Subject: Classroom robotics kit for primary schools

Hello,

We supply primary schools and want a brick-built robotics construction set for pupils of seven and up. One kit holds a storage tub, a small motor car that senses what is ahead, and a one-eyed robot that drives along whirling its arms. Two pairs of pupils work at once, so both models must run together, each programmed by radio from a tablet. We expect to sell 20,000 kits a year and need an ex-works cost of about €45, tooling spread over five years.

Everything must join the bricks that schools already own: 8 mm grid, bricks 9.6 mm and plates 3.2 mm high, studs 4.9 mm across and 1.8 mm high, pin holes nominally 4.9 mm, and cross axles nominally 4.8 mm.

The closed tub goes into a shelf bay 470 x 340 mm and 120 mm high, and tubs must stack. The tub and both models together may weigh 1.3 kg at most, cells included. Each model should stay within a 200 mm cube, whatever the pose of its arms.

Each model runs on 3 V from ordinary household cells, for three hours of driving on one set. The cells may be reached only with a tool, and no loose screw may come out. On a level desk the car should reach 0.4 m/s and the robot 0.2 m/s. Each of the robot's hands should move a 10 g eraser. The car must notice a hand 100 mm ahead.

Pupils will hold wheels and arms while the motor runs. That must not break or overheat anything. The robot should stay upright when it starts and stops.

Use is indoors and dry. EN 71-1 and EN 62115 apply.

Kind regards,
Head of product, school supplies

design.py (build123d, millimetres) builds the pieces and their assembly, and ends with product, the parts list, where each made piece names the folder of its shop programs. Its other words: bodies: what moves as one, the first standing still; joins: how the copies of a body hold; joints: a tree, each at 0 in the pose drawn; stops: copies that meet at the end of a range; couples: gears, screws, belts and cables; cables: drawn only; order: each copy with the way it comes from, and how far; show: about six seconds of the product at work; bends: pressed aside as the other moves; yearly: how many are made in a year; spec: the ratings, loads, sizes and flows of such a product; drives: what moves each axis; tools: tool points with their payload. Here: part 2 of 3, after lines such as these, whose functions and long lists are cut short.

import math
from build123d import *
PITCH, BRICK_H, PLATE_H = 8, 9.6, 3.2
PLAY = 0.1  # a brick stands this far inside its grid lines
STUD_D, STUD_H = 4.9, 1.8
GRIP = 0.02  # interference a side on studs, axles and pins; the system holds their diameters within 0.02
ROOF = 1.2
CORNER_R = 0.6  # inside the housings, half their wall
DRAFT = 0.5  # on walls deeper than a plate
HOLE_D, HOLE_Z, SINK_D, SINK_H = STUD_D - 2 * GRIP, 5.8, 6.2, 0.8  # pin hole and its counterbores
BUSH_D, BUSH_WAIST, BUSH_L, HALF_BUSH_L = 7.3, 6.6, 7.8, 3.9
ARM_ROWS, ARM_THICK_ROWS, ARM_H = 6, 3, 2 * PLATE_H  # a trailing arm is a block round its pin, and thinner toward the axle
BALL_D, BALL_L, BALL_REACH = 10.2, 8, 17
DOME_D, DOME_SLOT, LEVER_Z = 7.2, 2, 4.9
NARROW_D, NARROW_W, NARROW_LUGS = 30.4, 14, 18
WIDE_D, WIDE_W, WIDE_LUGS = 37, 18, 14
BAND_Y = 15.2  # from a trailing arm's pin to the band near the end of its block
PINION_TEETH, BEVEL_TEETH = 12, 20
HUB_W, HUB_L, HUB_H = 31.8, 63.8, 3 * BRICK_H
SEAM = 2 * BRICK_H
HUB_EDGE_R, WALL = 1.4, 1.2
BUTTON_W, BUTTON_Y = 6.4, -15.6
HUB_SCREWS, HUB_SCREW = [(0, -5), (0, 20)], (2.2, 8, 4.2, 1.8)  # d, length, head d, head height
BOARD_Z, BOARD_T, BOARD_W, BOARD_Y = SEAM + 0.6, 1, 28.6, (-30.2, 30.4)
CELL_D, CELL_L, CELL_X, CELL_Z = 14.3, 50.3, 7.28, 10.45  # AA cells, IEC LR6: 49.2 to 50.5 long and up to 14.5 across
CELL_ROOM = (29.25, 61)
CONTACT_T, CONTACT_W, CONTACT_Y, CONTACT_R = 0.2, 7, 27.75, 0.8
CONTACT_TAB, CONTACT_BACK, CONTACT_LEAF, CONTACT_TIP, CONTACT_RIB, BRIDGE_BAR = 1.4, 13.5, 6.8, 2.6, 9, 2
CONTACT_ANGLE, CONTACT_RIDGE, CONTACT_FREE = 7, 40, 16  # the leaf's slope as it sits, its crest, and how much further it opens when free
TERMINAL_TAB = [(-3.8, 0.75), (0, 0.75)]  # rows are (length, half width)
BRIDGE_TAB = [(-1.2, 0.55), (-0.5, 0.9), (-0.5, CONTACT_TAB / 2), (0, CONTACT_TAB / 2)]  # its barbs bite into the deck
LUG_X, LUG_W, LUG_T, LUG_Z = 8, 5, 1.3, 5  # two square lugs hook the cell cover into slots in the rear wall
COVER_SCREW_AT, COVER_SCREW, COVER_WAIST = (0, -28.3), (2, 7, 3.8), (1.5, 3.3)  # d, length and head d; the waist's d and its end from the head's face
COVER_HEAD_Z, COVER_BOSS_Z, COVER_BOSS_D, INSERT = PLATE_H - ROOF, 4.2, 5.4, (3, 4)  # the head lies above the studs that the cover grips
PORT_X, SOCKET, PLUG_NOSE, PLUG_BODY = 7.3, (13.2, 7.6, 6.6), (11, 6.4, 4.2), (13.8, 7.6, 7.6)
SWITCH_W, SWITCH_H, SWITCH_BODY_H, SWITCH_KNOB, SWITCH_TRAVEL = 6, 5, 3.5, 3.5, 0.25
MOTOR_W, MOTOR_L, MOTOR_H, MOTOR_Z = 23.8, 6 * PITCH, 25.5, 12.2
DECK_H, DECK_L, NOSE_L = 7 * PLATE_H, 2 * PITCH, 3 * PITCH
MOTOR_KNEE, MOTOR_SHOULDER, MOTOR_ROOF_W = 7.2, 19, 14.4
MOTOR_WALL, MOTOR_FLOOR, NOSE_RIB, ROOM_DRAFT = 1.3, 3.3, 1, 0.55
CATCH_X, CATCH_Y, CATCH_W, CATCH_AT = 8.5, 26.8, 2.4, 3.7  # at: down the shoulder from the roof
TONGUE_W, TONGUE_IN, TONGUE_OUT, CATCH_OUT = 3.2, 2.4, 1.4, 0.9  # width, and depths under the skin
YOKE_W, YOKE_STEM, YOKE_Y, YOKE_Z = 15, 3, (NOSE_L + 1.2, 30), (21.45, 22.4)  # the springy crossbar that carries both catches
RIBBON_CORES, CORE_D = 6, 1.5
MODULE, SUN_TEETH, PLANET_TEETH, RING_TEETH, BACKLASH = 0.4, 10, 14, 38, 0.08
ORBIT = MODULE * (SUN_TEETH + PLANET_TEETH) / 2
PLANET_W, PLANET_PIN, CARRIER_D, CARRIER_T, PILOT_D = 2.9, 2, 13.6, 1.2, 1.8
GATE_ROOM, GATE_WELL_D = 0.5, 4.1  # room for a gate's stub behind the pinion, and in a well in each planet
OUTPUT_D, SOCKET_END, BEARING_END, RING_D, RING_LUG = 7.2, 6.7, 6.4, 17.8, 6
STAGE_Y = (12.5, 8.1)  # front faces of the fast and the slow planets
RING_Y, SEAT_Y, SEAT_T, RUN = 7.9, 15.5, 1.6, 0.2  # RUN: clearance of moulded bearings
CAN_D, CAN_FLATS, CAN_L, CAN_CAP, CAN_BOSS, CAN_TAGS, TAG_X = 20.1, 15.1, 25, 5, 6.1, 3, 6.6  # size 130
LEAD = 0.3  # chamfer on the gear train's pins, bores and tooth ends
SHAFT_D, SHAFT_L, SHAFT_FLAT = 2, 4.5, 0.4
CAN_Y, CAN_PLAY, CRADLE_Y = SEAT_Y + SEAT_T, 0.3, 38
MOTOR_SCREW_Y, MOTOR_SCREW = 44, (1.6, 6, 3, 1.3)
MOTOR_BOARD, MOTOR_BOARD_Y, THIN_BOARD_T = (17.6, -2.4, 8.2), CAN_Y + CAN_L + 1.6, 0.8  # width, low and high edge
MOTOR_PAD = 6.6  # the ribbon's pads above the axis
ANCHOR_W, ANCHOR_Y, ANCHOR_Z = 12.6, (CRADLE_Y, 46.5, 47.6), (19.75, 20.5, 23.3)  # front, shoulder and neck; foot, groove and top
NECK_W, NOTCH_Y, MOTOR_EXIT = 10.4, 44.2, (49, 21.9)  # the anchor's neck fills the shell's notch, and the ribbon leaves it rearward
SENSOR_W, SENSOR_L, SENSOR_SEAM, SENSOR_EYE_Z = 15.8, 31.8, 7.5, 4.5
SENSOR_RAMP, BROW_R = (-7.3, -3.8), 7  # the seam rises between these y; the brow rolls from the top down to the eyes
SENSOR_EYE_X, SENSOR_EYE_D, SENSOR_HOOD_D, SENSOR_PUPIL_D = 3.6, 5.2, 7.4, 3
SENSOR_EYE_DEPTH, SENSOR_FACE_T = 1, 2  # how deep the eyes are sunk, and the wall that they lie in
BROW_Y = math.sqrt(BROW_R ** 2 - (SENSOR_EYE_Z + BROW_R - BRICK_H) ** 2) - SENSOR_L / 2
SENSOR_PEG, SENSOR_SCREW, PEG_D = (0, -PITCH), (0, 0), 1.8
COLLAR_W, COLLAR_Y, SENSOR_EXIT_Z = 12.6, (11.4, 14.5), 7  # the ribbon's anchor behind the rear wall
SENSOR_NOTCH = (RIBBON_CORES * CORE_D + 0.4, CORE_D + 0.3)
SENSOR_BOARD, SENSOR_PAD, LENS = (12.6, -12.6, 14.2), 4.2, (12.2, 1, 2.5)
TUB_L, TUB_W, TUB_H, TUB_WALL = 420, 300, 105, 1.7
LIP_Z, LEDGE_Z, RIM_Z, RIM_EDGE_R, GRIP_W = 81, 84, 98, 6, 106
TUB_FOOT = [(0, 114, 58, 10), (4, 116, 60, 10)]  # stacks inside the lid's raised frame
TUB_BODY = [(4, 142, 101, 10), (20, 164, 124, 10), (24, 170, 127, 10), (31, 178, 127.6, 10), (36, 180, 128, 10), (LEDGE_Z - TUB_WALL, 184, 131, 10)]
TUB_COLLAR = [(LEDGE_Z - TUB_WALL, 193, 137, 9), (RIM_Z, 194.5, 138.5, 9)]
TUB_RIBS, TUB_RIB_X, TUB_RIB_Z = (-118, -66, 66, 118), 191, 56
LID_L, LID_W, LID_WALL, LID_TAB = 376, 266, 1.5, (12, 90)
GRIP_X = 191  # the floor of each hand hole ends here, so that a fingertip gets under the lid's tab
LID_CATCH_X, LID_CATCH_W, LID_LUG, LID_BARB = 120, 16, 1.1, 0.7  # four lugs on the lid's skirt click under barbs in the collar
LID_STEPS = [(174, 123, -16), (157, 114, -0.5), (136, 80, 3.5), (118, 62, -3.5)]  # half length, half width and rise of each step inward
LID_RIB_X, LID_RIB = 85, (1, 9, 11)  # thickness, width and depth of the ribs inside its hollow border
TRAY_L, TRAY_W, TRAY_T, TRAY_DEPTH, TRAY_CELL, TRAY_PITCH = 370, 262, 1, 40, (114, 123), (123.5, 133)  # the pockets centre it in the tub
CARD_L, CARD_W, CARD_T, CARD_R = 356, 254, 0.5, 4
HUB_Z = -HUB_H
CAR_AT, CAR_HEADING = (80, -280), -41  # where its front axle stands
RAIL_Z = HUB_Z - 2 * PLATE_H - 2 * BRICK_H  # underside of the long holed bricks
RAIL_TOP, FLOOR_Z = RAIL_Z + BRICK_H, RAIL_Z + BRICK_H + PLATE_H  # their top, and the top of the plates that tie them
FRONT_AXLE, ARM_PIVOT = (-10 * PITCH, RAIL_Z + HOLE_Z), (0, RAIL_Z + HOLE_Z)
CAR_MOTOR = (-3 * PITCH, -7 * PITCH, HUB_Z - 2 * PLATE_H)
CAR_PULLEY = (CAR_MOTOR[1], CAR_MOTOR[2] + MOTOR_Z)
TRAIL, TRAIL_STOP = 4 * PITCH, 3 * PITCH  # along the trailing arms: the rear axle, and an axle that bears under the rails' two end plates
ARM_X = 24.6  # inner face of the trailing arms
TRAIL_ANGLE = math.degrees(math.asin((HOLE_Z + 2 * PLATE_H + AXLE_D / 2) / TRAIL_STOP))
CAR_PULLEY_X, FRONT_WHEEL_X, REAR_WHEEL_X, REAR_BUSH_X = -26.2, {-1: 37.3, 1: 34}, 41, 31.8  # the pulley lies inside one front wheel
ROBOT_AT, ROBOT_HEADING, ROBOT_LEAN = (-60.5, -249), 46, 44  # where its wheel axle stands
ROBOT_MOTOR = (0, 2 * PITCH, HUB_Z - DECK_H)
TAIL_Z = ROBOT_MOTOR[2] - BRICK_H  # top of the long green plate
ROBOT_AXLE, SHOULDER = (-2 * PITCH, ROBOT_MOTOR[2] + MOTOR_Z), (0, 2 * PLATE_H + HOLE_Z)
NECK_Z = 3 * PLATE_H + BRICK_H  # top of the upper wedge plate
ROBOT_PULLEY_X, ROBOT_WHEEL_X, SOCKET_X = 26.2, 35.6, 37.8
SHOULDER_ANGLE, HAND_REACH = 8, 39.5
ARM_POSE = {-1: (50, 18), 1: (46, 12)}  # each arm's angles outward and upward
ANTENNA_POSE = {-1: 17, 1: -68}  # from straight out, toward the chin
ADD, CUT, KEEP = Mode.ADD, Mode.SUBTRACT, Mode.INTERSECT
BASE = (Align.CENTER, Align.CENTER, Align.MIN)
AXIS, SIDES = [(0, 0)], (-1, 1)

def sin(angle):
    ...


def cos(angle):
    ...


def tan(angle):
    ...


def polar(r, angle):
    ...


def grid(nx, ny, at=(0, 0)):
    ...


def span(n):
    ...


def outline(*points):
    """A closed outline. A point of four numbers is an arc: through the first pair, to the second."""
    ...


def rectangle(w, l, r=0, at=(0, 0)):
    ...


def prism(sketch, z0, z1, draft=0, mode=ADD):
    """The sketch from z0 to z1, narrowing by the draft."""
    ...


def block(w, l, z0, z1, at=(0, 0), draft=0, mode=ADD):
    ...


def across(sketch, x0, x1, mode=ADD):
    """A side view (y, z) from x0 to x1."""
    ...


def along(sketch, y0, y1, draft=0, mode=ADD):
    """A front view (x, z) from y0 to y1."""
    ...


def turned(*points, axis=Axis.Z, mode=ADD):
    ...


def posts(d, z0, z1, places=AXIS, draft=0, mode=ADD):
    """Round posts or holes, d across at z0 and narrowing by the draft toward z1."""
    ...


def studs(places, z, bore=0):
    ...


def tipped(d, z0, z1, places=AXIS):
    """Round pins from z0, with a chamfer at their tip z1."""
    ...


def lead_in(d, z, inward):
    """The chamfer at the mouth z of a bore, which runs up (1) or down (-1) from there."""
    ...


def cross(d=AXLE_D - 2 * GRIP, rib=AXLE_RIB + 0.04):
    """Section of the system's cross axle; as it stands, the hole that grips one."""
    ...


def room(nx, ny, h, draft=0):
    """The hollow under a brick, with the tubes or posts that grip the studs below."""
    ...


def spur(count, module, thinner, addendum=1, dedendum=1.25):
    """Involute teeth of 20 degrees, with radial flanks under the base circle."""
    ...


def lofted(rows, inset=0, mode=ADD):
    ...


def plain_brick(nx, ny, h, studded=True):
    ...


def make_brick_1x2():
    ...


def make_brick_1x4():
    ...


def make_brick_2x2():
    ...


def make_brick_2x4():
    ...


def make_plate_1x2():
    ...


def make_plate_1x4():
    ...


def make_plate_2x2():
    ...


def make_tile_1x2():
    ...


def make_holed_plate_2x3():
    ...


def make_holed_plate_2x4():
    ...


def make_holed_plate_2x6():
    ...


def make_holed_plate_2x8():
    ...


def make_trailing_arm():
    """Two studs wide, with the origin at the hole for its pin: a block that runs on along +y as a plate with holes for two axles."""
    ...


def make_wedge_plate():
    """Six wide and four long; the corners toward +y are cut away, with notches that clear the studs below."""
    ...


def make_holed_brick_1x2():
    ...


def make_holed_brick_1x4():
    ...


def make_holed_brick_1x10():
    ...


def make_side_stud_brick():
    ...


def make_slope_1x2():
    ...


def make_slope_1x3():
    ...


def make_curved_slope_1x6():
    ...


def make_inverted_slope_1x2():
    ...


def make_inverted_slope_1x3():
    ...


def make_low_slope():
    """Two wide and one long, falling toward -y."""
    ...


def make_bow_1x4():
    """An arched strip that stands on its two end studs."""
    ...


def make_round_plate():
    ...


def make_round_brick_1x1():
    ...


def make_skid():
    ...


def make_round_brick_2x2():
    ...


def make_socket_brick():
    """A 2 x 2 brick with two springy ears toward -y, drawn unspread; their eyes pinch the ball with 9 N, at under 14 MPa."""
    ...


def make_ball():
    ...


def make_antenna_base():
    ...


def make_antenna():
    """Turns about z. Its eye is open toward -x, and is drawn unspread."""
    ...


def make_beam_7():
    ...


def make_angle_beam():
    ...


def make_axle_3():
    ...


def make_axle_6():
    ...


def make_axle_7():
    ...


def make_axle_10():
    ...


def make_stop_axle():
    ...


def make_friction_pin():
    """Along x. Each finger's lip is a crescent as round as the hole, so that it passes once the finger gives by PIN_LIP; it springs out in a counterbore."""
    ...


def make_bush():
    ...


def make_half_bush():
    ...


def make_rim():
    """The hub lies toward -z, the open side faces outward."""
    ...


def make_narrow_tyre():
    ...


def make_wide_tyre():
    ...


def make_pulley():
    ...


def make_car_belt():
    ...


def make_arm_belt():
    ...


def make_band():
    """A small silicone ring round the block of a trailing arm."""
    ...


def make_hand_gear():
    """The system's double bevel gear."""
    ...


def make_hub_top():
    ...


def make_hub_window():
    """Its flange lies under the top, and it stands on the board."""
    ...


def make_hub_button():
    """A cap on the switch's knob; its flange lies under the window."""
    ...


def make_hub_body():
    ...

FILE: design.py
def make_cell_cover():
    """Hooked in at the rear and screwed at the front, it holds far more than the studs that it stands on."""
    wall, tip, low, high = CELL_ROOM[1] / 2 - PLAY, HUB_L / 2 - 0.3, LUG_Z + 0.05, LUG_Z + LUG_T
    lug = outline((wall - LUG_T - 0.5, PLATE_H), (wall, PLATE_H), (wall, low), (tip - 0.3, low), (tip, low + 0.3), (tip, high), (wall - LUG_T, high))
    head, hole = COVER_SCREW[2], COVER_SCREW[0] - 0.2  # the thread cuts its way through once, and is then captive
    with BuildPart() as cover:
        add(plain_brick(4, 8, PLATE_H, studded=False))
        for end in SIDES:
            across(lug, end * LUG_X - LUG_W / 2, end * LUG_X + LUG_W / 2)
            along(outline((-3.6, PLATE_H), (3.6, PLATE_H), (3.6, PLATE_H + 0.6), (0.6, PLATE_H + 3.6), (-0.6, PLATE_H + 3.6), (-3.6, PLATE_H + 0.6)), 2 * end * PITCH - 0.5, 2 * end * PITCH + 0.5)  # saddle between the cells
            for side in SIDES:  # lips inside the body's side walls
                block(WALL, PITCH, PLATE_H, PLATE_H + 1.5, (side * (CELL_ROOM[0] / 2 - 0.75), 3 * end * PITCH))
        posts(head + 0.4, PLATE_H, COVER_BOSS_Z, [COVER_SCREW_AT])
        block(head + 0.2, head + 0.2, 0, COVER_HEAD_Z, (0, COVER_SCREW_AT[1] + 0.4), mode=CUT)  # the first tube is opened for the screw's head
        posts(head, COVER_HEAD_Z, COVER_HEAD_Z + (head - hole) / 2, [COVER_SCREW_AT], 45, CUT)
        posts(hole, COVER_HEAD_Z, COVER_BOSS_Z, [COVER_SCREW_AT], mode=CUT)
    return cover.part


def contact_side():
    """Side view of a contact as it sits: its back along +x on z = 0, a fold, the leaf that returns to a crest, and a tip that lands on the back before the leaf yields.

    At 2.5 N a mm it presses the shortest cell with 3.2 N (1.3 mm) and the longest with 4.9 N (1.9 mm, 810 MPa).
    """
    r = CONTACT_R + CONTACT_T / 2
    with BuildSketch() as side:
        with BuildLine():
            back = Line((0, CONTACT_T / 2), (CONTACT_BACK, CONTACT_T / 2))
            fold = JernArc(back @ 1, back % 1, r, 180 - CONTACT_ANGLE)
            leaf = PolarLine(fold @ 1, CONTACT_LEAF, 180 - CONTACT_ANGLE)
            ridge = JernArc(leaf @ 1, leaf % 1, r, CONTACT_RIDGE)
            PolarLine(ridge @ 1, CONTACT_TIP, 180 - CONTACT_ANGLE + CONTACT_RIDGE)
        trace(line_width=CONTACT_T)
    return side.sketch


def contact(y, tab):
    along(contact_side(), y - CONTACT_W / 2, y + CONTACT_W / 2)
    prism(outline(*[(x, y - half) for x, half in tab], *[(x, y + half) for x, half in reversed(tab)]), 0, CONTACT_T)


def make_cell_terminal():
    with BuildPart() as terminal:
        contact(0, TERMINAL_TAB)
    return terminal.part


def make_cell_bridge():
    with BuildPart() as bridge:
        block(BRIDGE_BAR, 2 * CELL_X, 0, CONTACT_T, (BRIDGE_BAR / 2, 0))
        for y in (-CELL_X, CELL_X):
            contact(y, BRIDGE_TAB)
    return bridge.part


HUB_BOARD_HOLES = [(x, y, HUB_SCREW[0] + 0.2) for x, y in HUB_SCREWS] + [(side * CELL_X, -CONTACT_Y - CONTACT_T / 2, CONTACT_TAB + 0.2) for side in (-1, 1)]


def circuit_board(w, y0, y1, t, holes):
    with BuildPart() as board:
        prism(rectangle(w, y1 - y0, 1, (0, (y0 + y1) / 2)), 0, t)
        for x, y, d in holes:
            posts(d, 0, t, [(x, y)], mode=CUT)
    return board.part


def make_hub_board():
    return circuit_board(BOARD_W, *BOARD_Y, BOARD_T, HUB_BOARD_HOLES)


def make_cell():
    r, end = CELL_D / 2, CELL_L
    with BuildPart() as cell:
        turned((0, 0), (r - 0.4, 0), (r, 0.5), (r, end - 1.7), (r - 0.4, end - 1.2), (2.55, end - 1.2), (2.55, end), (0, end))
    return cell.part


def tapping_screw(d, length, head, high):
    with BuildPart() as screw:
        turned((0, -length), (0.1 * d, -length), (d / 2, 0.8 * d - length), (d / 2, 0), (head / 2, 0), (head / 2, 0.55 * high), (head / 3, high), (0, high))
        for w, l in ((0.55 * head, 0.12 * head), (0.12 * head, 0.55 * head)):
            block(w, l, high / 2, high, mode=CUT)
    return screw.part


def make_hub_screw():
    return tapping_screw(*HUB_SCREW)


def make_cover_screw():
    """Countersunk, from its head's face up along z; the waist keeps it in the cover."""
    (d, length, head), (waist, start) = COVER_SCREW, COVER_WAIST
    with BuildPart() as screw:
        turned((0, 0), (head / 2, 0), (waist / 2, (head - waist) / 2), (waist / 2, start), (d / 2, start), (d / 2, length - 0.3), (d / 2 - 0.3, length), (0, length))
        for w, l in ((0.55 * head, 0.12 * head), (0.12 * head, 0.55 * head)):
            block(w, l, 0, 0.6, mode=CUT)
    return screw.part


def make_cover_insert():
    with BuildPart() as insert:
        posts(INSERT[0], -INSERT[1], 0)
        posts(COVER_SCREW[0], -INSERT[1], 0, mode=CUT)
    return insert.part


def make_socket():
    """Its mouth lies at y = 0 and faces +y."""
    w, l, h = SOCKET
    with BuildPart() as socket:
        block(w, l, 0, h, (0, -l / 2))
        along(rectangle(PLUG_NOSE[0], PLUG_NOSE[2], at=(0, h / 2)), -PLUG_NOSE[1] - 0.2, 0, mode=CUT)
        block(2, PLUG_NOSE[1] + 0.2, h / 2, h - 0.5, (0, -PLUG_NOSE[1] / 2 - 0.1), mode=CUT)  # keyway
    return socket.part


def make_plug():
    w, l, h = PLUG_BODY
    mid = SOCKET[2] / 2
    with BuildPart() as plug:
        along(rectangle(PLUG_NOSE[0] + 2 * GRIP, PLUG_NOSE[2] + 2 * GRIP, at=(0, mid)), -PLUG_NOSE[1], 0.1)
        block(1.8, PLUG_NOSE[1], mid, SOCKET[2] - 0.6, (0, 0.1 - PLUG_NOSE[1] / 2))  # key
        along(rectangle(w, h, 0.8, (0, mid + 0.4)), 0.1, l)
        block(w - 3.6, l - 3, mid + h / 2 - 0.8, mid + h, (0, l / 2), mode=CUT)  # the ribbon's clamp is pressed down here
        for side in (-1, 1):
            block(1.2, 2.4, -h, 2 * h, (side * w / 2, l / 2), mode=CUT)  # finger grips
        along(rectangle(RIBBON_CORES * CORE_D + 0.2, CORE_D + 0.2, at=(0, mid)), 1, l, mode=CUT)
    return plug.part


def make_switch_body():
    with BuildPart() as body:
        block(SWITCH_W, SWITCH_W, 0, SWITCH_BODY_H)
        for y in (-2.25, 2.25):
            block(SWITCH_W + 3, 0.7, 0, 0.3, (0, y))
        posts(SWITCH_KNOB + 0.2, SWITCH_BODY_H - 0.8 - SWITCH_TRAVEL, SWITCH_BODY_H, mode=CUT)
    return body.part


def make_switch_knob():
    with BuildPart() as knob:
        posts(SWITCH_KNOB, SWITCH_BODY_H - 0.8, SWITCH_H)
    return knob.part


# ======== Motor unit ========
def motor_section(top, roof, inset=0):
    """The housing's ten-sided front view; it is widest at the axis."""
    w = MOTOR_W / 2
    half = [(span(2) / 2, PLATE_H), (w - 0.1, MOTOR_KNEE), (w, MOTOR_Z), (w - 0.15, MOTOR_SHOULDER), (roof / 2, top)]
    with BuildSketch() as section:
        add(outline(*half, *[(-x, z) for x, z in reversed(half)]))
        if inset:
            offset(amount=-inset, kind=Kind.INTERSECTION)
        fillet([v for v in section.vertices() if v.Y > MOTOR_KNEE - 1 and abs(v.Y - MOTOR_Z) > 1], 3 - inset)
    return section.sketch


def motor_room(top, roof, y0, y1, floor, draft):
    """The room behind a wall, which narrows by the draft from y0 to y1; its corners and its blind, narrow end are rounded."""
    w = MOTOR_W / 2 - MOTOR_WALL - 0.1
    half = [(6.2, floor), (w, MOTOR_KNEE + 0.5), (w, MOTOR_SHOULDER - 0.5), (roof / 2 - 0.6, top - WALL)]
    with BuildPart() as hollow:
        along(outline(*half, *[(-x, z) for x, z in reversed(half)]), y0, y1, draft)
        fillet(hollow.edges().group_by(Axis.Y)[1], 2 * CORNER_R)
        fillet(hollow.edges().group_by(Axis.Y)[-1 if draft > 0 else 0], CORNER_R)
    return hollow.part


def tongue(side, deep, shallow, width=CATCH_W):
    """Section of a catch, between two depths under the housing's slanted shoulder."""
    eaves = Vector(MOTOR_ROOF_W / 2, MOTOR_H)
    down = (Vector(MOTOR_W / 2 - 0.15, MOTOR_SHOULDER) - eaves).normalized()
    corners = [eaves + down * (CATCH_AT + w / 2) + Vector(down.Y, -down.X) * d for w, d in ((-width, deep), (width, deep), (width, shallow), (-width, shallow))]
    return outline(*[(side * p.X, p.Y) for p in corners])


def yoke_section():
    """Front view of the crossbar with a tongue at each end. As the shell rides over the barbs, each arm bends down by 0.6 over 6.9: a strain of 1.8 %."""
    low, high = YOKE_Z
    with BuildSketch() as section:
        add(rectangle(YOKE_W, high - low, at=(0, (low + high) / 2)))
        for s in SIDES:
            add(tongue(s, TONGUE_IN, TONGUE_OUT, TONGUE_W))
    return section.sketch


def make_motor_nose():
    stem = rectangle(YOKE_STEM, 2.5, at=(0, YOKE_Z[0] + 1.25))
    with BuildPart() as hollow:
        add(motor_room(DECK_H, span(2), MOTOR_WALL + PLAY, MOTOR_L, MOTOR_FLOOR, -ROOM_DRAFT))
        with Locations((0, 0, MOTOR_Z)):
            Cylinder(OUTPUT_D / 2 + 1.4, 2 * BEARING_END, rotation=(90, 0, 0), mode=CUT)
        fillet(hollow.edges(Select.LAST).group_by(Axis.Y)[0], CORNER_R)
        with Locations((0, 0, MOTOR_Z)):
            Box(MOTOR_W, 2 * BEARING_END, NOSE_RIB, mode=CUT)
            Box(NOSE_RIB, 2 * BEARING_END, MOTOR_H, mode=CUT)
            with GridLocations(MOTOR_W - 3.6, 0, 2, 1):  # stops for the ring gear
                Box(3.6, 2 * RING_Y, NOSE_RIB, mode=CUT)
        flanks = hollow.edges().filter_by(lambda e: min(abs(e.center().X), abs(e.center().Z - MOTOR_Z)) < NOSE_RIB / 2 + GRIP)
        fillet(flanks.filter_by_position(Axis.Y, 0, BEARING_END - PLAY), NOSE_RIB / 2)
        add(motor_room(MOTOR_H, MOTOR_ROOF_W, DECK_L + MOTOR_WALL, MOTOR_L, MOTOR_KNEE - 2, -ROOM_DRAFT))
        for s in SIDES:
            along(tongue(s, TONGUE_IN, 0, TONGUE_W), NOSE_L, 0, -DRAFT, CUT)
        for w, top in ((YOKE_W, YOKE_Z[0] + WALL), (YOKE_STEM, MOTOR_H)):  # a shelf and a web carry the stem
            along(rectangle(w, top - YOKE_Z[0], at=(0, (top + YOKE_Z[0]) / 2)), NOSE_L, 0, -DRAFT, CUT)
    with BuildPart() as nose:
        along(motor_section(DECK_H, span(2)), PLAY, DECK_L + PLAY)
        along(motor_section(MOTOR_H, MOTOR_ROOF_W), DECK_L + PLAY, NOSE_L)
        block(span(2), span(6), 0, PLATE_H, (0, MOTOR_L / 2))
        add(hollow.part, mode=CUT)
        with Locations((0, MOTOR_L / 2, 0)):
            add(room(2, 6, STUD_H + 0.1), mode=CUT)
        with Locations((0, 0, MOTOR_Z)):
            Cylinder((OUTPUT_D + RUN) / 2, 2 * BEARING_END, rotation=(90, 0, 0), mode=CUT)
        with Locations((0, BEARING_END, MOTOR_Z)):
            Cone((OUTPUT_D + RUN) / 2 + LEAD, (OUTPUT_D + RUN) / 2, LEAD, rotation=(90, 0, 0), align=BASE, mode=CUT)
        studs(grid(2, 2, (0, DECK_L / 2)), DECK_H)
        posts(MOTOR_SCREW[0] + 0.2, 0, MOTOR_FLOOR, [(0, MOTOR_SCREW_Y)], mode=CUT)
        block(MOTOR_SCREW[2] + 0.4, 4, 0, STUD_H + 0.1, (0, MOTOR_SCREW_Y - 0.6), mode=CUT)  # the last tube is opened for the screw's head
        along(stem, NOSE_L, YOKE_Y[1])
        along(yoke_section(), *YOKE_Y)
        for s in SIDES:  # the barbs show in the shell's windows
            loft([Plane.XZ.offset(-CATCH_Y - y) * tongue(s, 2, depth) for y, depth in ((0, CATCH_OUT), (0.5, CATCH_OUT), (1.9, TONGUE_OUT + 0.1))], ruled=True)
    return nose.part


def make_motor_shell():
    end, inner = MOTOR_L - PLAY, MOTOR_L - PLAY - MOTOR_WALL
    with BuildPart() as shell:
        along(motor_section(MOTOR_H, MOTOR_ROOF_W), NOSE_L, end, DRAFT)
        chamfer([e for e in shell.edges().group_by(Axis.Y)[-1] if e.center().Z > PLATE_H + 1], 1.1)
        add(motor_room(MOTOR_H, MOTOR_ROOF_W, NOSE_L, inner, PLATE_H - 0.6, ROOM_DRAFT), mode=CUT)
        along(rectangle(3.8, 5.8, at=(0, MOTOR_FLOOR + 2.52)), inner + 0.1, MOTOR_SCREW_Y - 1.8, DRAFT)  # screw boss
        posts(0.8 * MOTOR_SCREW[0], 0, MOTOR_Z - 3, [(0, MOTOR_SCREW_Y)], mode=CUT)
        for s in (-1, 1):
            along(rectangle(1.2, 2.4, at=(s * 4.6, MOTOR_Z - 5)), inner + 0.1, CAN_Y + CAN_L + CAN_PLAY, DRAFT)  # ribs behind the can
            along(rectangle(1.2, 1.5, at=(s * 4.6, MOTOR_Z - CAN_FLATS / 2 - 0.8)), inner + 0.3, CRADLE_Y, DRAFT)  # and under its rear end
            along(rectangle(1.5, 2.4, at=(s * 5.65, MOTOR_H - 1.45)), inner + 0.1, NOSE_L, DRAFT)  # a rib ends in a peg under the nose's roof
            along(rectangle(1.1, 1.2, at=(s * 5.65, MOTOR_H - 1.85)), NOSE_L, NOSE_L - 2.5)
            block(CATCH_W, CATCH_W, MOTOR_SHOULDER, MOTOR_H, (s * CATCH_X, CATCH_Y - PLAY + CATCH_W / 2), mode=CUT)
        along(rectangle(NECK_W + RUN, 2 * (MOTOR_H - ANCHOR_Z[1] + PLAY), at=(0, MOTOR_H)), NOTCH_Y, end, mode=CUT)  # the ribbon's notch
        along(rectangle(11, 11, 1, (0, MOTOR_Z + 1)), end - 0.25, end, mode=CUT)  # type panel
    return shell.part


def ribbon_section():
    with BuildSketch() as section:
        SlotOverall(RIBBON_CORES * CORE_D, CORE_D)
    return section.sketch


def make_motor_lead():
    """The ribbon's end, from the board's pads to outside the shell; its bend is moulded in and never flexes."""
    y, pad, (out, z) = MOTOR_BOARD_Y + THIN_BOARD_T + CORE_D / 2, MOTOR_Z + MOTOR_PAD - 1, MOTOR_EXIT
    with BuildPart() as lead:
        with BuildLine(Plane.YZ) as path:
            FilletPolyline((y, pad), (y, z), (out, z), radius=CORE_D)
        sweep(Pos(0, y, pad) * ribbon_section(), path.wire())
    return lead.part


def make_ribbon_anchor():
    """A pad moulded onto the ribbon, with shoulders behind the shell's rear wall. It straddles the board's edge, and the shell's ribs squeeze it by a tenth onto the can."""
    (front, shoulder, neck), (foot, groove, top), middle = ANCHOR_Y, ANCHOR_Z, MOTOR_EXIT[1]
    with BuildPart() as anchor:
        for z in (foot, top):
            block(ANCHOR_W, shoulder - front, middle, z, (0, (front + shoulder) / 2), DRAFT)
        block(NECK_W, neck - shoulder + 1, groove, top, (0, (neck + shoulder - 1) / 2))
        block(ANCHOR_W, THIN_BOARD_T + PLAY, foot, groove, (0, MOTOR_BOARD_Y + (THIN_BOARD_T - PLAY) / 2), mode=CUT)
        add(make_motor_lead(), mode=CUT)
    return anchor.part


def shaft_section(d):
    with BuildSketch() as section:
        Circle(d / 2)
        with Locations((SHAFT_D - SHAFT_FLAT, 0)):
            Rectangle(SHAFT_D, SHAFT_D, mode=CUT)
    return section.sketch


def planet_places():
    return [polar(ORBIT, 120 * k) for k in range(3)]


def pointed_teeth(section, count, z0, z1, both=False):
    """A wheel whose teeth are chamfered at z0, or at both ends, so that they find their way into mesh."""
    root, tip = MODULE * (count / 2 - 1), MODULE * (count / 2 + 1.1)
    with BuildPart() as wheel:
        prism(section, z0, z1)
        turned((0, z0), (root, z0), (tip, z0 + LEAD), *([(tip, z1 - LEAD), (root, z1)] if both else [(tip, z1)]), (0, z1), mode=KEEP)
    return wheel.part


def sun(z0, z1):
    return pointed_teeth(Rot(0, 0, 180 / SUN_TEETH) * spur(SUN_TEETH, MODULE, BACKLASH, 1, 1.05), SUN_TEETH, z0, z1)


def lugged_disc(front, rear, draft=0):
    """A disc with two lugs that lie between the nose's walls; both are chamfered at the front."""
    w, neck, lean = MOTOR_W - 2 * MOTOR_WALL - 0.1, front + LEAD, 2 * (rear - front - LEAD) * tan(draft)
    posts(RING_D, rear, neck, draft=draft)
    posts(RING_D - lean, neck, front, draft=45)
    block(w, RING_LUG, rear, neck, draft=draft)
    block(w - lean, RING_LUG - lean, neck, front, draft=45)


# The gear train is drawn along z, which runs from the unit's front face to its rear.
def make_ring_gear():
    with BuildPart() as ring:
        lugged_disc(RING_Y, SEAT_Y, DRAFT + 0.1)
        prism(spur(RING_TEETH, MODULE, -BACKLASH, 1.2, 0.7), RING_Y, SEAT_Y, mode=CUT)
        posts(MODULE * (RING_TEETH + 2), SEAT_Y, SEAT_Y - LEAD, draft=68, mode=CUT)  # chamfers the teeth's ends
    return ring.part


def make_planet():
    with BuildPart() as planet:
        add(pointed_teeth(spur(PLANET_TEETH, MODULE, BACKLASH, 0.9), PLANET_TEETH, 0, PLANET_W, both=True))
        posts(PLANET_PIN + RUN, 0, PLANET_W, mode=CUT)
        lead_in(PLANET_PIN + RUN, 0, 1)
        posts(GATE_WELL_D, PLANET_W - GATE_ROOM, PLANET_W, mode=CUT)
        lead_in(PLANET_PIN + RUN, PLANET_W - GATE_ROOM, -1)
    return planet.part


def make_motor_pinion():
    with BuildPart() as pinion:
        add(sun(STAGE_Y[0], STAGE_Y[0] + PLANET_W - GATE_ROOM))
        prism(shaft_section(SHAFT_D - 2 * GRIP), 0, SEAT_Y, mode=CUT)
    return pinion.part


def planet_carrier(y):
    """The disc in front of a stage, with its three pins."""
    posts(CARRIER_D, y - 0.1 - CARRIER_T, y - 0.1)
    tipped(PLANET_PIN, y - 0.1, y + PLANET_W, planet_places())


def make_sun_carrier():
    with BuildPart() as carrier:
        planet_carrier(STAGE_Y[0])
        add(sun(STAGE_Y[1], STAGE_Y[0] - 0.1 - CARRIER_T))
        tipped(PILOT_D, STAGE_Y[1], SOCKET_END + 0.2)
    return carrier.part


def make_output_carrier():
    with BuildPart() as carrier:
        planet_carrier(STAGE_Y[1])
        tipped(OUTPUT_D, STAGE_Y[1] - 0.1, 3 * PLAY)
        posts(OUTPUT_D + 2, BEARING_END + 0.1, STAGE_Y[1] - 0.1)  # thrust face
        prism(cross(), 0, SOCKET_END, mode=CUT)
        posts(PILOT_D + RUN, SOCKET_END, STAGE_Y[1], mode=CUT)
        lead_in(PILOT_D + RUN, STAGE_Y[1] - 0.1, -1)
    return carrier.part


def make_motor_seat():
    with BuildPart() as seat:
        lugged_disc(SEAT_Y, CAN_Y)
        posts(RING_D, CAN_Y, CAN_Y + 3)
        block(RING_D + 1, CAN_FLATS + 0.1, CAN_Y, CAN_Y + 3, mode=CUT)  # lips on the can's flats
        block(RING_D + 1, CAN_FLATS + 0.1 + 2 * LEAD, CAN_Y + 3, CAN_Y + 3 - LEAD, draft=45, mode=CUT)
        for s in (-1, 1):
            block(4, RING_D, CAN_Y, CAN_Y + 3, (s * 5, 0), mode=CUT)
        posts(CAN_BOSS + 0.1, SEAT_Y, CAN_Y, mode=CUT)
        lead_in(CAN_BOSS + 0.1, CAN_Y, -1)
    return seat.part


def make_motor_can():
    rear = CAN_Y + CAN_L
    with BuildPart() as can:
        posts(CAN_D, CAN_Y, rear - CAN_CAP)
        posts(CAN_D - 1, rear - CAN_CAP, rear)
        block(CAN_D + 1, CAN_FLATS, CAN_Y, rear, mode=KEEP)
        posts(CAN_BOSS, SEAT_Y, rear + CAN_TAGS / 2)
        posts(SHAFT_D + 0.04, SEAT_Y, CAN_Y + 2.6, mode=CUT)
        for s in (-1, 1):
            block(0.4, 2, rear, rear + CAN_TAGS, (s * TAG_X, 0))
    return can.part


def make_motor_shaft():
    with BuildPart() as shaft:
        prism(shaft_section(SHAFT_D), CAN_Y - SHAFT_L, SEAT_Y)
        chamfer(shaft.edges().group_by(Axis.Z)[0], 0.2)
        posts(SHAFT_D, SEAT_Y, CAN_Y + 2.5)
    return shaft.part


MOTOR_BOARD_HOLES = [(s * TAG_X, 0, 2.1) for s in (-1, 1)]


def make_motor_board():
    return circuit_board(*MOTOR_BOARD, THIN_BOARD_T, MOTOR_BOARD_HOLES)


def make_motor_screw():
    return tapping_screw(*MOTOR_SCREW)


# ======== Distance sensor ========
def sensor_split(z):
    """Side view of all that lies between the stepped seam and the level z."""
    return outline((-SENSOR_L, SENSOR_EYE_Z), (SENSOR_RAMP[0], SENSOR_EYE_Z), (SENSOR_RAMP[1], SENSOR_SEAM), (SENSOR_L, SENSOR_SEAM), (SENSOR_L, z), (-SENSOR_L, z))


def sensor_eyes(d, depth, mode=CUT):
    with Locations(*[(s * SENSOR_EYE_X, depth - SENSOR_L / 2, SENSOR_EYE_Z) for s in SIDES]):
        Cylinder(d / 2, depth, rotation=(90, 0, 0), align=BASE, mode=mode)


def sensor_openings():
    """Two sunk eyes with their pupils, and the ribbon's notch."""
    sensor_eyes(SENSOR_EYE_D, SENSOR_EYE_DEPTH)
    sensor_eyes(SENSOR_PUPIL_D, SENSOR_FACE_T + PLAY)
    along(rectangle(*SENSOR_NOTCH, at=(0, SENSOR_EXIT_Z)), SENSOR_L / 2 - WALL - 0.1, SENSOR_L / 2, mode=CUT)


def sensor_brow(inset):
    """Side view of the top's skin, or of what lies a depth inside it."""
    r, z = BROW_R - inset, BRICK_H - BROW_R
    return outline((BROW_Y - r, z), (BROW_Y - r * cos(45), z + r * sin(45), BROW_Y, z + r), (SENSOR_L, z + r), (SENSOR_L, z))


def sensor_room(z0, z1):
    """The room inside both halves, which narrows from z0 to z1."""
    with BuildPart() as hollow:
        block(SENSOR_W - 2 * WALL, SENSOR_L - WALL - SENSOR_FACE_T, z0, z1, (0, (SENSOR_FACE_T - WALL) / 2), DRAFT)
        if z1 > z0:
            across(sensor_brow(WALL), -SENSOR_W, SENSOR_W, KEEP)
        else:  # the lens stands in the one corner that stays square
            fillet([e for e in hollow.edges() if e.center().Z < z0 - PLAY and e.center().Y > -PITCH], CORNER_R)
    return hollow.part


def make_sensor_base():
    with BuildPart() as base:
        block(SENSOR_W, SENSOR_L, 0, SENSOR_SEAM, draft=DRAFT)
        add(sensor_room(SENSOR_SEAM, PLATE_H), mode=CUT)
        add(room(2, 4, PLATE_H - ROOF), mode=CUT)
        across(sensor_split(-1), -SENSOR_W, SENSOR_W, KEEP)
        sensor_openings()
        posts(PEG_D + 0.1, 0, PLATE_H, [SENSOR_PEG, SENSOR_SCREW], mode=CUT)
    return base.part


def make_sensor_top():
    """A smooth brow, out of which a small round hood stands over each eye."""
    board, ceiling, lens = PLATE_H + THIN_BOARD_T, BRICK_H - WALL, SENSOR_FACE_T + LENS[1] + PLAY - SENSOR_L / 2
    with BuildPart() as screen:  # keeps the lamp's light from the receiver
        block(WALL, SENSOR_PEG[1] - lens, BRICK_H, board + PLAY, (0, (SENSOR_PEG[1] + lens) / 2), DRAFT)
        across(sensor_brow(WALL / 2), -SENSOR_W, SENSOR_W, KEEP)
    with BuildPart() as top:
        across(sensor_brow(0), -SENSOR_W, SENSOR_W)
        sensor_eyes(SENSOR_HOOD_D, PITCH, ADD)
        block(SENSOR_W, SENSOR_L, SENSOR_EYE_Z, BRICK_H, draft=DRAFT, mode=KEEP)
        across(sensor_split(2 * BRICK_H), -SENSOR_W, SENSOR_W, KEEP)
        add(sensor_room(SENSOR_EYE_Z, BRICK_H), mode=CUT)
        sensor_openings()
        posts(PEG_D + 1.2, board, ceiling, [SENSOR_PEG], -DRAFT)  # a peg locates the board and the base
        posts(PEG_D, PLATE_H - ROOF, board, [SENSOR_PEG])
        posts(2 * MOTOR_SCREW[0] + 0.2, board, ceiling, [SENSOR_SCREW], -DRAFT)  # screw boss
        posts(0.8 * MOTOR_SCREW[0], board, BRICK_H - 1, [SENSOR_SCREW], mode=CUT)
        add(screen.part)
        for s in SIDES:  # ribs in front of the anchor, which reach down inside the base
            for x, low in ((SENSOR_W / 2 - WALL - 0.7, SENSOR_SEAM), (SENSOR_W / 2 - WALL - 0.9, SENSOR_EXIT_Z - CORE_D / 2)):
                block(1.6, WALL, ceiling, low, (s * x, COLLAR_Y[0] - PLAY - WALL / 2), DRAFT)
        studs(grid(2, 3, (0, PITCH / 2)), BRICK_H)
    return top.part


def sensor_lead_path():
    """Side view of the ribbon's middle, from the board's pads to outside the rear wall."""
    pad = PLATE_H + THIN_BOARD_T + CORE_D / 2
    return [(SENSOR_PAD - 1, pad), (SENSOR_PAD + 2, pad), (COLLAR_Y[0] - 1.5, SENSOR_EXIT_Z), (SENSOR_L / 2 + 0.5, SENSOR_EXIT_Z)]

def make_sensor_lead():
    """The ribbon's end inside the sensor, where it never flexes."""
    points = sensor_lead_path()
    with BuildPart() as lead:
        with BuildLine(Plane.YZ) as path:
            FilletPolyline(*points, radius=2 * CORE_D)
        sweep(Pos(0, *points[0]) * Rot(90, 0, 0) * ribbon_section(), path.wire())
    return lead.part


def make_sensor_anchor():
    """A collar moulded onto the ribbon; it stands on the board and bears on the rear wall all round the notch."""
    front, rear = COLLAR_Y
    with BuildPart() as anchor:
        for z in (PLATE_H + THIN_BOARD_T, BRICK_H - WALL):
            block(COLLAR_W, rear - front, SENSOR_EXIT_Z, z, (0, (front + rear) / 2), DRAFT)
        add(make_sensor_lead(), mode=CUT)
    return anchor.part


def make_sensor_lens():
    with BuildPart() as lens:
        block(LENS[0], LENS[2], 0, LENS[1])
    return lens.part


SENSOR_BOARD_HOLES = [(x, y, PEG_D + 0.1) for x, y in (SENSOR_PEG, SENSOR_SCREW)]


def make_sensor_board():
    return circuit_board(*SENSOR_BOARD, THIN_BOARD_T, SENSOR_BOARD_HOLES)


# ======== Tub ========
def tub_rim(inset):
    """The turned-down rim as a solid, cut away for a hand at each end."""
    x, y = TUB_L / 2 - 1, TUB_W / 2 - 1
    with BuildPart() as rim:
        lofted([(LIP_Z, x, y, 18), (RIM_Z - inset, x - 1.5, y - 1.5, 17)], inset)
        fillet(rim.edges().group_by(Axis.Z)[-1], RIM_EDGE_R - inset)
        w, z = GRIP_W / 2 + inset, LEDGE_Z - inset
        across(outline((3 - w, z), (w - 3, z), (w, RIM_Z - 2), (w + 2, RIM_Z + 0.1), (-w - 2, RIM_Z + 0.1), (-w, RIM_Z - 2)), -TUB_L, TUB_L, CUT)
    return rim.part


LID_CATCHES = [(i * LID_CATCH_X, s) for i in SIDES for s in SIDES]
LID_LUG_Y = LID_W / 2 + 1 + LID_LUG


def lid_barb(side):
    """Side view of a barb in the collar: steep below, where it holds the lid's lug, and shallow above."""
    crest, root, z = LID_LUG_Y - LID_BARB, LID_LUG_Y + 1.2, LEDGE_Z + LID_WALL
    return outline(*[(side * y, z + h) for y, h in ((root, -0.2), (LID_LUG_Y + 0.4, -0.2), (crest, 0.8), (crest, 1.3), (root, 5.5))])


def make_tub():
    floor = TUB_BODY[0][0] + TUB_WALL
    inside = [(floor, *TUB_BODY[0][1:])] + [(z + 1.2, x - 0.6, y - 0.6, r) for z, x, y, r in TUB_BODY[1:-1]] + [(LEDGE_Z, *TUB_BODY[-1][1:])]
    with BuildPart() as channel:
        add(tub_rim(TUB_WALL))
        lofted(TUB_COLLAR, mode=CUT)
    with BuildPart() as tub:
        add(tub_rim(0))
        lofted([(LIP_Z, TUB_L / 2, TUB_W / 2, 19), (LIP_Z + 1.5, TUB_L / 2 - 0.1, TUB_W / 2 - 0.1, 19)])
        add(channel.part, mode=CUT)
        lofted(TUB_BODY)
        lofted(TUB_FOOT)
        for y in TUB_RIBS:  # ribs under the rim stop nested tubs from jamming
            for s in (-1, 1):
                block(18, 1.8, LEDGE_Z - 1, TUB_RIB_Z, (s * (TUB_RIB_X - 9), y), DRAFT)
        lofted([(z, x - TUB_WALL * (z > floor), y - TUB_WALL * (z > floor), r - TUB_WALL) for z, x, y, r in inside], mode=CUT)
        lofted([(z + TUB_WALL, x, y, r) for z, x, y, r in TUB_COLLAR], TUB_WALL, CUT)
        lofted([(z + TUB_WALL, x, y, r) for z, x, y, r in TUB_FOOT], TUB_WALL, CUT)
        for s in SIDES:
            prism(rectangle(60, GRIP_W - 7, 4, (s * (GRIP_X + 30), 0)), LIP_Z, LEDGE_Z, mode=CUT)
        for x, s in LID_CATCHES:  # a window in the ledge lies under each barb
            block(LID_CATCH_W + 1, LID_BARB + 0.6, LEDGE_Z - TUB_WALL, LEDGE_Z + LID_WALL - 0.2, (x, s * (LID_LUG_Y + 0.1 - LID_BARB / 2)), mode=CUT)
            across(lid_barb(s), x - LID_CATCH_W / 2, x + LID_CATCH_W / 2)
    return tub.part


def lid_form(inset):
    top = TUB_H - LEDGE_Z - inset
    with BuildPart() as form:
        lofted([(0, LID_L / 2 + 1, LID_W / 2 + 1, 6), (top, LID_L / 2, LID_W / 2, 6)], inset)
        fillet(form.edges().group_by(Axis.Z)[-1], 2.6 - inset)
        for x, y, rise in LID_STEPS:
            lofted([(top, x, y, 6), (top + rise, x - 1, y - 1, 6)], math.copysign(inset, rise), ADD if rise > 0 else CUT)
            top += rise
    return form.part


def make_lid():
    with BuildPart() as lid:
        add(lid_form(0))
        prism(rectangle(LID_L + 2 * LID_TAB[0], LID_TAB[1], 6), 0, LID_WALL)  # a finger tab in each hand hole
        for x in (-LID_CATCH_X, LID_CATCH_X):
            prism(rectangle(2 * LID_CATCH_W, 2 * LID_LUG_Y, 1, (x, 0)), 0, LID_WALL)
        add(lid_form(LID_WALL), mode=CUT)
        for x in (-LID_RIB_X, LID_RIB_X):
            for s in SIDES:
                block(*LID_RIB[:2], TUB_H - LEDGE_Z - 1, TUB_H - LEDGE_Z - LID_RIB[2], (x, s * (LID_W / 2 + LID_STEPS[0][1]) / 2), DRAFT)
    return lid.part


def tray_pockets(inset, mode):
    w, l = TRAY_CELL[0] / 2, TRAY_CELL[1] / 2
    with BuildPart() as pocket:
        lofted([(inset - TRAY_DEPTH, w - 5, l - 5, 12), (TRAY_T, w, l, 14)], inset)
        fillet(pocket.edges().group_by(Axis.Z)[0], 7 - inset)
    with GridLocations(*TRAY_PITCH, 3, 2):
        add(pocket.part, mode=mode)


def make_tray():
    with BuildPart() as tray:
        block(TRAY_L, TRAY_W, 0, TRAY_T)
        tray_pockets(0, ADD)
        tray_pockets(TRAY_T, CUT)
    return tray.part


def make_card():
    with BuildPart() as card:
        prism(rectangle(CARD_L, CARD_W, CARD_R), 0, CARD_T)
    return card.part


# ======== Where things stand ========
def on(frame, x, y, z, turn=0):
    """Studs up."""
    return frame * Pos(x, y, z) * Rot(0, 0, turn)


def sideways(frame, side, x, y=0, z=0):
    """The piece's z points outward, on the side -1 or 1."""
    return frame * Pos(side * x, y, z) * Rot(0, 90 * side, 0)


def belt_place(frame, x, first, second):
    return frame * Location(Plane((x, *first), x_dir=(0, second[0] - first[0], second[1] - first[1]), z_dir=(1, 0, 0)))


REAR_AXLE = (ARM_PIVOT[0] + TRAIL * cos(TRAIL_ANGLE), ARM_PIVOT[1] - TRAIL * sin(TRAIL_ANGLE))
WHEELBASE = math.dist(FRONT_AXLE, REAR_AXLE)
CAR_RAKE = math.degrees(math.asin((FRONT_AXLE[1] - REAR_AXLE[1]) / WHEELBASE) - math.asin((WIDE_D - NARROW_D) / 2 / WHEELBASE))
CAR_GROUND, ROBOT_GROUND = Pos(*CAR_AT) * Rot(0, 0, CAR_HEADING), Pos(*ROBOT_AT) * Rot(0, 0, ROBOT_HEADING)
CAR = CAR_GROUND * Pos(0, 0, WIDE_D / 2) * Rot(CAR_RAKE, 0, 0) * Pos(0, -FRONT_AXLE[0], -FRONT_AXLE[1])
ROBOT = ROBOT_GROUND * Pos(0, 0, NARROW_D / 2) * Rot(ROBOT_LEAN, 0, 0) * Pos(0, -ROBOT_AXLE[0], -ROBOT_AXLE[1])
HUBS = [on(CAR, 0, 0, HUB_Z), on(ROBOT, 0, 0, HUB_Z)]
MOTORS = [on(CAR, *CAR_MOTOR, -90), on(ROBOT, *ROBOT_MOTOR)]
TRAINS = [m * Pos(0, 0, MOTOR_Z) * Rot(-90, 0, 0) for m in MOTORS]
SENSOR = on(CAR, CAR_MOTOR[0] + PITCH, CAR_MOTOR[1], CAR_MOTOR[2] + DECK_H + PLATE_H)
FRONT = CAR * Pos(0, *FRONT_AXLE)
TRAILING = CAR * Pos(0, *ARM_PIVOT) * Rot(-TRAIL_ANGLE, 0, 0)
REAR, CROSS_AXLE = TRAILING * Pos(0, TRAIL, 0), TRAILING * Pos(0, TRAIL_STOP, 0) * Rot(TRAIL_ANGLE, 0, 0)
CROSSING = ROBOT * Pos(0, *ROBOT_AXLE)
WHEELS = CROSSING * Rot(180 / BEVEL_TEETH, 0, 0)
SHOULDERS = ROBOT * Pos(0, *SHOULDER) * Rot(SHOULDER_ANGLE, 0, 0)
BALLS = {s: SHOULDERS * Pos(s * (SOCKET_X + BRICK_H / 2), -BALL_REACH, 0) for s in SIDES}
ARMS = {s: BALLS[s] * Rot(0, 0, s * ARM_POSE[s][0] - 90) * Rot(0, -ARM_POSE[s][1], 0) for s in SIDES}
EARS = {s: sideways(ROBOT, s, 2 * PITCH, 2 * PITCH, NECK_Z + BRICK_H + HOLE_Z) for s in SIDES}
DOMES = {s: EARS[s] * Pos(0, PITCH / 2, BRICK_H) for s in SIDES}
LEVERS = {s: DOMES[s] * Pos(0, 0, LEVER_Z) * Rot(ANTENNA_POSE[s], 0, 0) * Rot(0, -90, 0) for s in SIDES}
PORTS = [on(h, s * PORT_X, HUB_L / 2, BOARD_Z + BOARD_T) for h in HUBS for s in SIDES]
BUTTONS = [on(h, 0, BUTTON_Y, BOARD_Z + BOARD_T) for h in HUBS]
FACE_Z = NECK_Z + 2 * BRICK_H


def contact_place(hub, x, end):
    return hub * Location(Plane((x, end * (CONTACT_Y + CONTACT_T), SEAM - WALL), x_dir=(0, 0, -1), z_dir=(0, -end, 0)))


if __name__ == "__main__":
    brick_1x2, brick_1x4, brick_2x2, brick_2x4 = make_brick_1x2(), make_brick_1x4(), make_brick_2x2(), make_brick_2x4()
    plate_1x2, plate_1x4, plate_2x2, tile = make_plate_1x2(), make_plate_1x4(), make_plate_2x2(), make_tile_1x2()
    plate_2x4, plate_2x6, wedge = make_holed_plate_2x4(), make_holed_plate_2x6(), make_wedge_plate()
    holed_1x2, holed_1x4, holed_1x10, side_stud = make_holed_brick_1x2(), make_holed_brick_1x4(), make_holed_brick_1x10(), make_side_stud_brick()
    slope_1x2, slope_1x3, curved, low_slope, bow = make_slope_1x2(), make_slope_1x3(), make_curved_slope_1x6(), make_low_slope(), make_bow_1x4()
    inverted_1x2, inverted_1x3, round_plate, round_1x1_brick = make_inverted_slope_1x2(), make_inverted_slope_1x3(), make_round_plate(), make_round_brick_1x1()
    round_2x2, socket_brick, ball, hand, dome, antenna = make_round_brick_2x2(), make_socket_brick(), make_ball(), make_hand_gear(), make_antenna_base(), make_antenna()
    beam_7, angle_beam, pin, full_bush, half_bush = make_beam_7(), make_angle_beam(), make_friction_pin(), make_bush(), make_half_bush()
    axle_6, axle_10, stop_axle, pulley, arm_belt, band = make_axle_6(), make_axle_10(), make_stop_axle(), make_pulley(), make_arm_belt(), make_band()
    rim, wide_tyre, narrow_tyre = make_rim(), make_wide_tyre(), make_narrow_tyre()
    hub_top, hub_window, hub_button, hub_body, cell_cover = make_hub_top(), make_hub_window(), make_hub_button(), make_hub_body(), make_cell_cover()
    hub_board, terminal, bridge, cell, hub_screw = make_hub_board(), make_cell_terminal(), make_cell_bridge(), make_cell(), make_hub_screw()
    socket, plug, switch_body, switch_knob = make_socket(), make_plug(), make_switch_body(), make_switch_knob()
    nose, shell, ring, planet, pinion = make_motor_nose(), make_motor_shell(), make_ring_gear(), make_planet(), make_motor_pinion()
    sun_carrier, output_carrier, seat, can, shaft = make_sun_carrier(), make_output_carrier(), make_motor_seat(), make_motor_can(), make_motor_shaft()
    motor_board, motor_screw, anchor, trailing_arm = make_motor_board(), make_motor_screw(), make_ribbon_anchor(), make_trailing_arm()
    motor_lead, cover_screw, cover_insert = make_motor_lead(), make_cover_screw(), make_cover_insert()
    planet_turn = 1 - RING_TEETH / PLANET_TEETH

    assembly = Compound(children=[
        Location((0, 0, 0)) * make_tub(),  # Tub-1
        Location((0, 0, LEDGE_Z)) * make_tray(),  # Tray-1
        Location((0, 0, LEDGE_Z + TRAY_T + PLAY)) * make_card(),  # Cover card-1
        Location((0, 0, LEDGE_Z)) * make_lid(),  # Lid-1

        *[h * hub_body for h in HUBS],  # Hub body
        *[h * hub_top for h in HUBS],  # Hub top
        *[h * hub_window for h in HUBS],  # Hub window
        *[h * cell_cover for h in HUBS],  # Cell cover
        *[on(h, *COVER_SCREW_AT, COVER_HEAD_Z) * cover_screw for h in HUBS],  # Cover screw
        *[on(h, *COVER_SCREW_AT, COVER_BOSS_Z) * Rot(180, 0, 0) * cover_insert for h in HUBS],  # Cover insert
        *[on(h, 0, 0, BOARD_Z) * hub_board for h in HUBS],  # Hub board
        *[b * switch_body for b in BUTTONS],  # Switch body
        *[b * switch_knob for b in BUTTONS],  # Switch knob
        *[on(b, 0, 0, SWITCH_H) * hub_button for b in BUTTONS],  # Hub button
        *[p * socket for p in PORTS],  # Socket
        *[PORTS[k] * plug for k in (0, 1, 3)],  # Plug
        *[h * Pos(x, y, SEAM - WALL) * Rot(180, 0, 0) * hub_screw for h in HUBS for x, y in HUB_SCREWS],  # Hub screw
        *[contact_place(h, s * CELL_X, -1) * terminal for h in HUBS for s in SIDES],  # Cell terminal
        *[contact_place(h, 0, 1) * bridge for h in HUBS],  # Cell bridge
        *[h * Pos(s * CELL_X, s * CELL_L / 2, CELL_Z) * Rot(90 * s, 0, 0) * cell for h in HUBS for s in SIDES],  # Cell

        *[m * nose for m in MOTORS],  # Motor nose
        *[m * shell for m in MOTORS],  # Motor shell
        *[m * Pos(0, MOTOR_SCREW_Y, STUD_H + 0.1) * Rot(180, 0, 0) * motor_screw for m in MOTORS],  # Motor screw
        *[t * ring for t in TRAINS],  # Ring gear
        *[t * output_carrier for t in TRAINS],  # Output carrier
        *[t * sun_carrier for t in TRAINS],  # Sun carrier
        *[on(t, *p, y, 120 * k * planet_turn) * planet for t in TRAINS for y in STAGE_Y for k, p in enumerate(planet_places())],  # Planet
        *[t * pinion for t in TRAINS],  # Motor pinion
        *[t * seat for t in TRAINS],  # Motor seat
        *[t * can for t in TRAINS],  # Motor can
        *[t * shaft for t in TRAINS],  # Motor shaft
        *[on(t, 0, 0, MOTOR_BOARD_Y, 180) * motor_board for t in TRAINS],  # Motor board
        *[m * motor_lead for m in MOTORS],  # Motor lead
        *[m * anchor for m in MOTORS],  # Ribbon anchor

        SENSOR * make_sensor_base(),  # Sensor base-1
        SENSOR * make_sensor_top(),  # Sensor top-1
        on(SENSOR, 0, 0, PLATE_H) * make_sensor_board(),  # Sensor board-1
        SENSOR * make_sensor_lead(),  # Sensor lead-1
        SENSOR * make_sensor_anchor(),  # Sensor anchor-1
        SENSOR * Pos(0, SENSOR_FACE_T + PLAY / 2 + LENS[1] - SENSOR_L / 2, PLATE_H + LENS[2] / 2) * Rot(90, 0, 0) * make_sensor_lens(),  # Sensor lens-1
        SENSOR * Pos(*SENSOR_SCREW, PLATE_H - ROOF) * Rot(180, 0, 0) * motor_screw,  # Motor screw-3

        *[on(CAR, 0, y, RAIL_Z - k * PLATE_H, 90) * plate_2x6 for y, k in ((-PITCH, 2), (0, 1))],  # Orange plate 2x6
        *[on(CAR, s * 20, -16, RAIL_Z - PLATE_H) * inverted_1x2 for s in SIDES],  # Orange inverted slope
        *[on(CAR, s * 20, -20, RAIL_TOP - PLATE_H) * inverted_1x3 for s in SIDES],  # Lime inverted slope
        *[on(CAR, s * 20, y, RAIL_TOP - PLATE_H + BRICK_H) * round_plate for s in SIDES for y in (-28, -12)],  # Black round plate
        *[on(CAR, s * 12, -16, RAIL_Z) * holed_1x10 for s in SIDES],  # Lime holed brick 1x10
        *[on(CAR, s * 20, 0, RAIL_Z) * holed_1x2 for s in SIDES],  # Lime holed brick 1x2
        on(CAR, 0, -60, CAR_MOTOR[2] - PLATE_H - BRICK_H, 90) * holed_1x2,  # Lime holed brick 1x2-3
        CAR * Pos(0, PLAY - 8 * PITCH - PLATE_H, CAR_MOTOR[2] - PLATE_H - BRICK_H + HOLE_Z) * Rot(-90, 0, 0) * round_plate,  # Black round plate-5
        *[on(CAR, 0, y, RAIL_TOP, 90) * plate_2x4 for y in (-48, -32, -16)],  # Black plate 2x4
        on(CAR, 0, 0, RAIL_TOP, 90) * plate_2x6,  # Lime plate 2x6-1
        *[on(CAR, s * 12, 16, RAIL_TOP) * plate_1x2 for s in SIDES],  # Lime plate 1x2
        on(CAR, 0, 20, RAIL_TOP) * make_holed_plate_2x3(),  # Black plate 2x3-1
        *[on(CAR, s * 20, 4, FLOOR_Z, 180) * slope_1x3 for s in SIDES],  # Orange slope 1x3
        *[on(CAR, 0, y, FLOOR_Z, 90) * brick_2x4 for y in (-16, 0)],  # Black brick 2x4
        on(CAR, 0, 12, FLOOR_Z, 90) * brick_1x4,  # Black brick 1x4-1
        *[on(CAR, s * 12, 20, FLOOR_Z) * round_1x1_brick for s in SIDES],  # Green round brick
        on(CAR, 0, -48, CAR_MOTOR[2] - 2 * PLATE_H, 90) * plate_2x4,  # White plate 2x4-1
        *[on(CAR, s * PITCH, -48, CAR_MOTOR[2] - PLATE_H) * plate_2x4 for s in SIDES],  # White plate 2x4
        *[on(CAR, 0, -36, CAR_MOTOR[2] - k * PLATE_H, 90) * plate_1x4 for k in (2, 0)],  # Black plate 1x4
        on(CAR, 0, -28, FLOOR_Z, 90) * brick_1x4,  # Lime brick 1x4-1
        on(CAR, 0, -8, HUB_Z - PLATE_H, 180) * wedge,  # Lime wedge plate-1
        on(CAR, 0, 16, HUB_Z - PLATE_H, 90) * plate_2x4,  # Black plate 2x4-4
        on(CAR, 0, -28, HUB_Z - PLATE_H, 90) * plate_1x4,  # Orange plate 1x4-1
        on(SENSOR, 0, 0, -PLATE_H) * plate_2x2,  # Grey plate 2x2-1
        *[on(CAR, s * 8, y, z, turn) * low_slope for y, z, turn in ((-36, HUB_Z - PLATE_H, 0), (28, FLOOR_Z, 180)) for s in SIDES],  # Orange low slope
        *[FRONT * Pos(s * 20, 0, 0) * Rot(0, 90, 0) * beam_7 for s in SIDES],  # Green beam
        *[CAR * Pos(s * 16, y, FRONT_AXLE[1]) * pin for s in SIDES for y in (-48, -32)],  # Black pin
        *[TRAILING * Pos(s * 24, 0, 0) * pin for s in SIDES],  # Grey pin
        *[sideways(TRAILING, s, ARM_X) * trailing_arm for s in SIDES],  # Trailing arm
        *[TRAILING * Pos(s * (ARM_X + ARM_H / 2), BAND_Y, 0) * Rot(90, 0, 0) * band for s in SIDES],  # Band
        *[on(CAR, 0, 16, RAIL_Z - k * PLATE_H, 90) * plate_2x4 for k in (1, 2)],  # Black plate 2x4
        CROSS_AXLE * make_axle_7(),  # Black axle 7-1
        *[place * axle_10 for place in (FRONT, REAR, WHEELS)],  # Black axle 10
        *[sideways(FRONT, s, 14) * half_bush for s in SIDES],  # Yellow half bush
        *[sideways(REAR, s, REAR_BUSH_X) * half_bush for s in SIDES],  # Grey half bush
        *[sideways(CROSS_AXLE, s, ARM_X - PLAY - HALF_BUSH_L / 2) * half_bush for s in SIDES],  # Grey half bush
        *[sideways(WHEELS, s, 20) * full_bush for s in SIDES],  # Grey bush
        *[sideways(FRONT, s, FRONT_WHEEL_X[s]) * rim for s in SIDES],  # Rim
        *[sideways(FRONT, s, FRONT_WHEEL_X[s]) * wide_tyre for s in SIDES],  # Wide tyre
        *[sideways(place, s, x) * rim for place, x in ((REAR, REAR_WHEEL_X), (WHEELS, ROBOT_WHEEL_X)) for s in SIDES],  # Rim
        *[sideways(place, s, x) * narrow_tyre for place, x in ((REAR, REAR_WHEEL_X), (WHEELS, ROBOT_WHEEL_X)) for s in SIDES],  # Narrow tyre
        TRAINS[0] * Pos(0, 0, SOCKET_END - span(3) / 2) * Rot(0, 90, 0) * make_axle_3(),  # Grey axle 3-1
        *[sideways(CAR, 1, CAR_PULLEY_X, *axle) * pulley for axle in (CAR_PULLEY, FRONT_AXLE)],  # Pulley
        belt_place(CAR, CAR_PULLEY_X, CAR_PULLEY, FRONT_AXLE) * make_car_belt(),  # Car belt-1

        on(ROBOT, 0, 8, TAIL_Z - 2 * PLATE_H - BRICK_H) * make_skid(),  # Skid-1
        on(ROBOT, 0, 8, TAIL_Z - PLATE_H - BRICK_H) * brick_2x2,  # Azure brick 2x2-1
        on(ROBOT, 0, 32, TAIL_Z - PLATE_H) * make_holed_plate_2x8(),  # Green plate 2x8-1
        *[on(ROBOT, 0, 8, TAIL_Z + k * PLATE_H, 90) * plate_2x4 for k in (0, 1)],  # Orange plate 2x4
        *[on(ROBOT, 0, y, TAIL_Z, 90) * brick_1x2 for y in (20, 60)],  # Azure brick 1x2
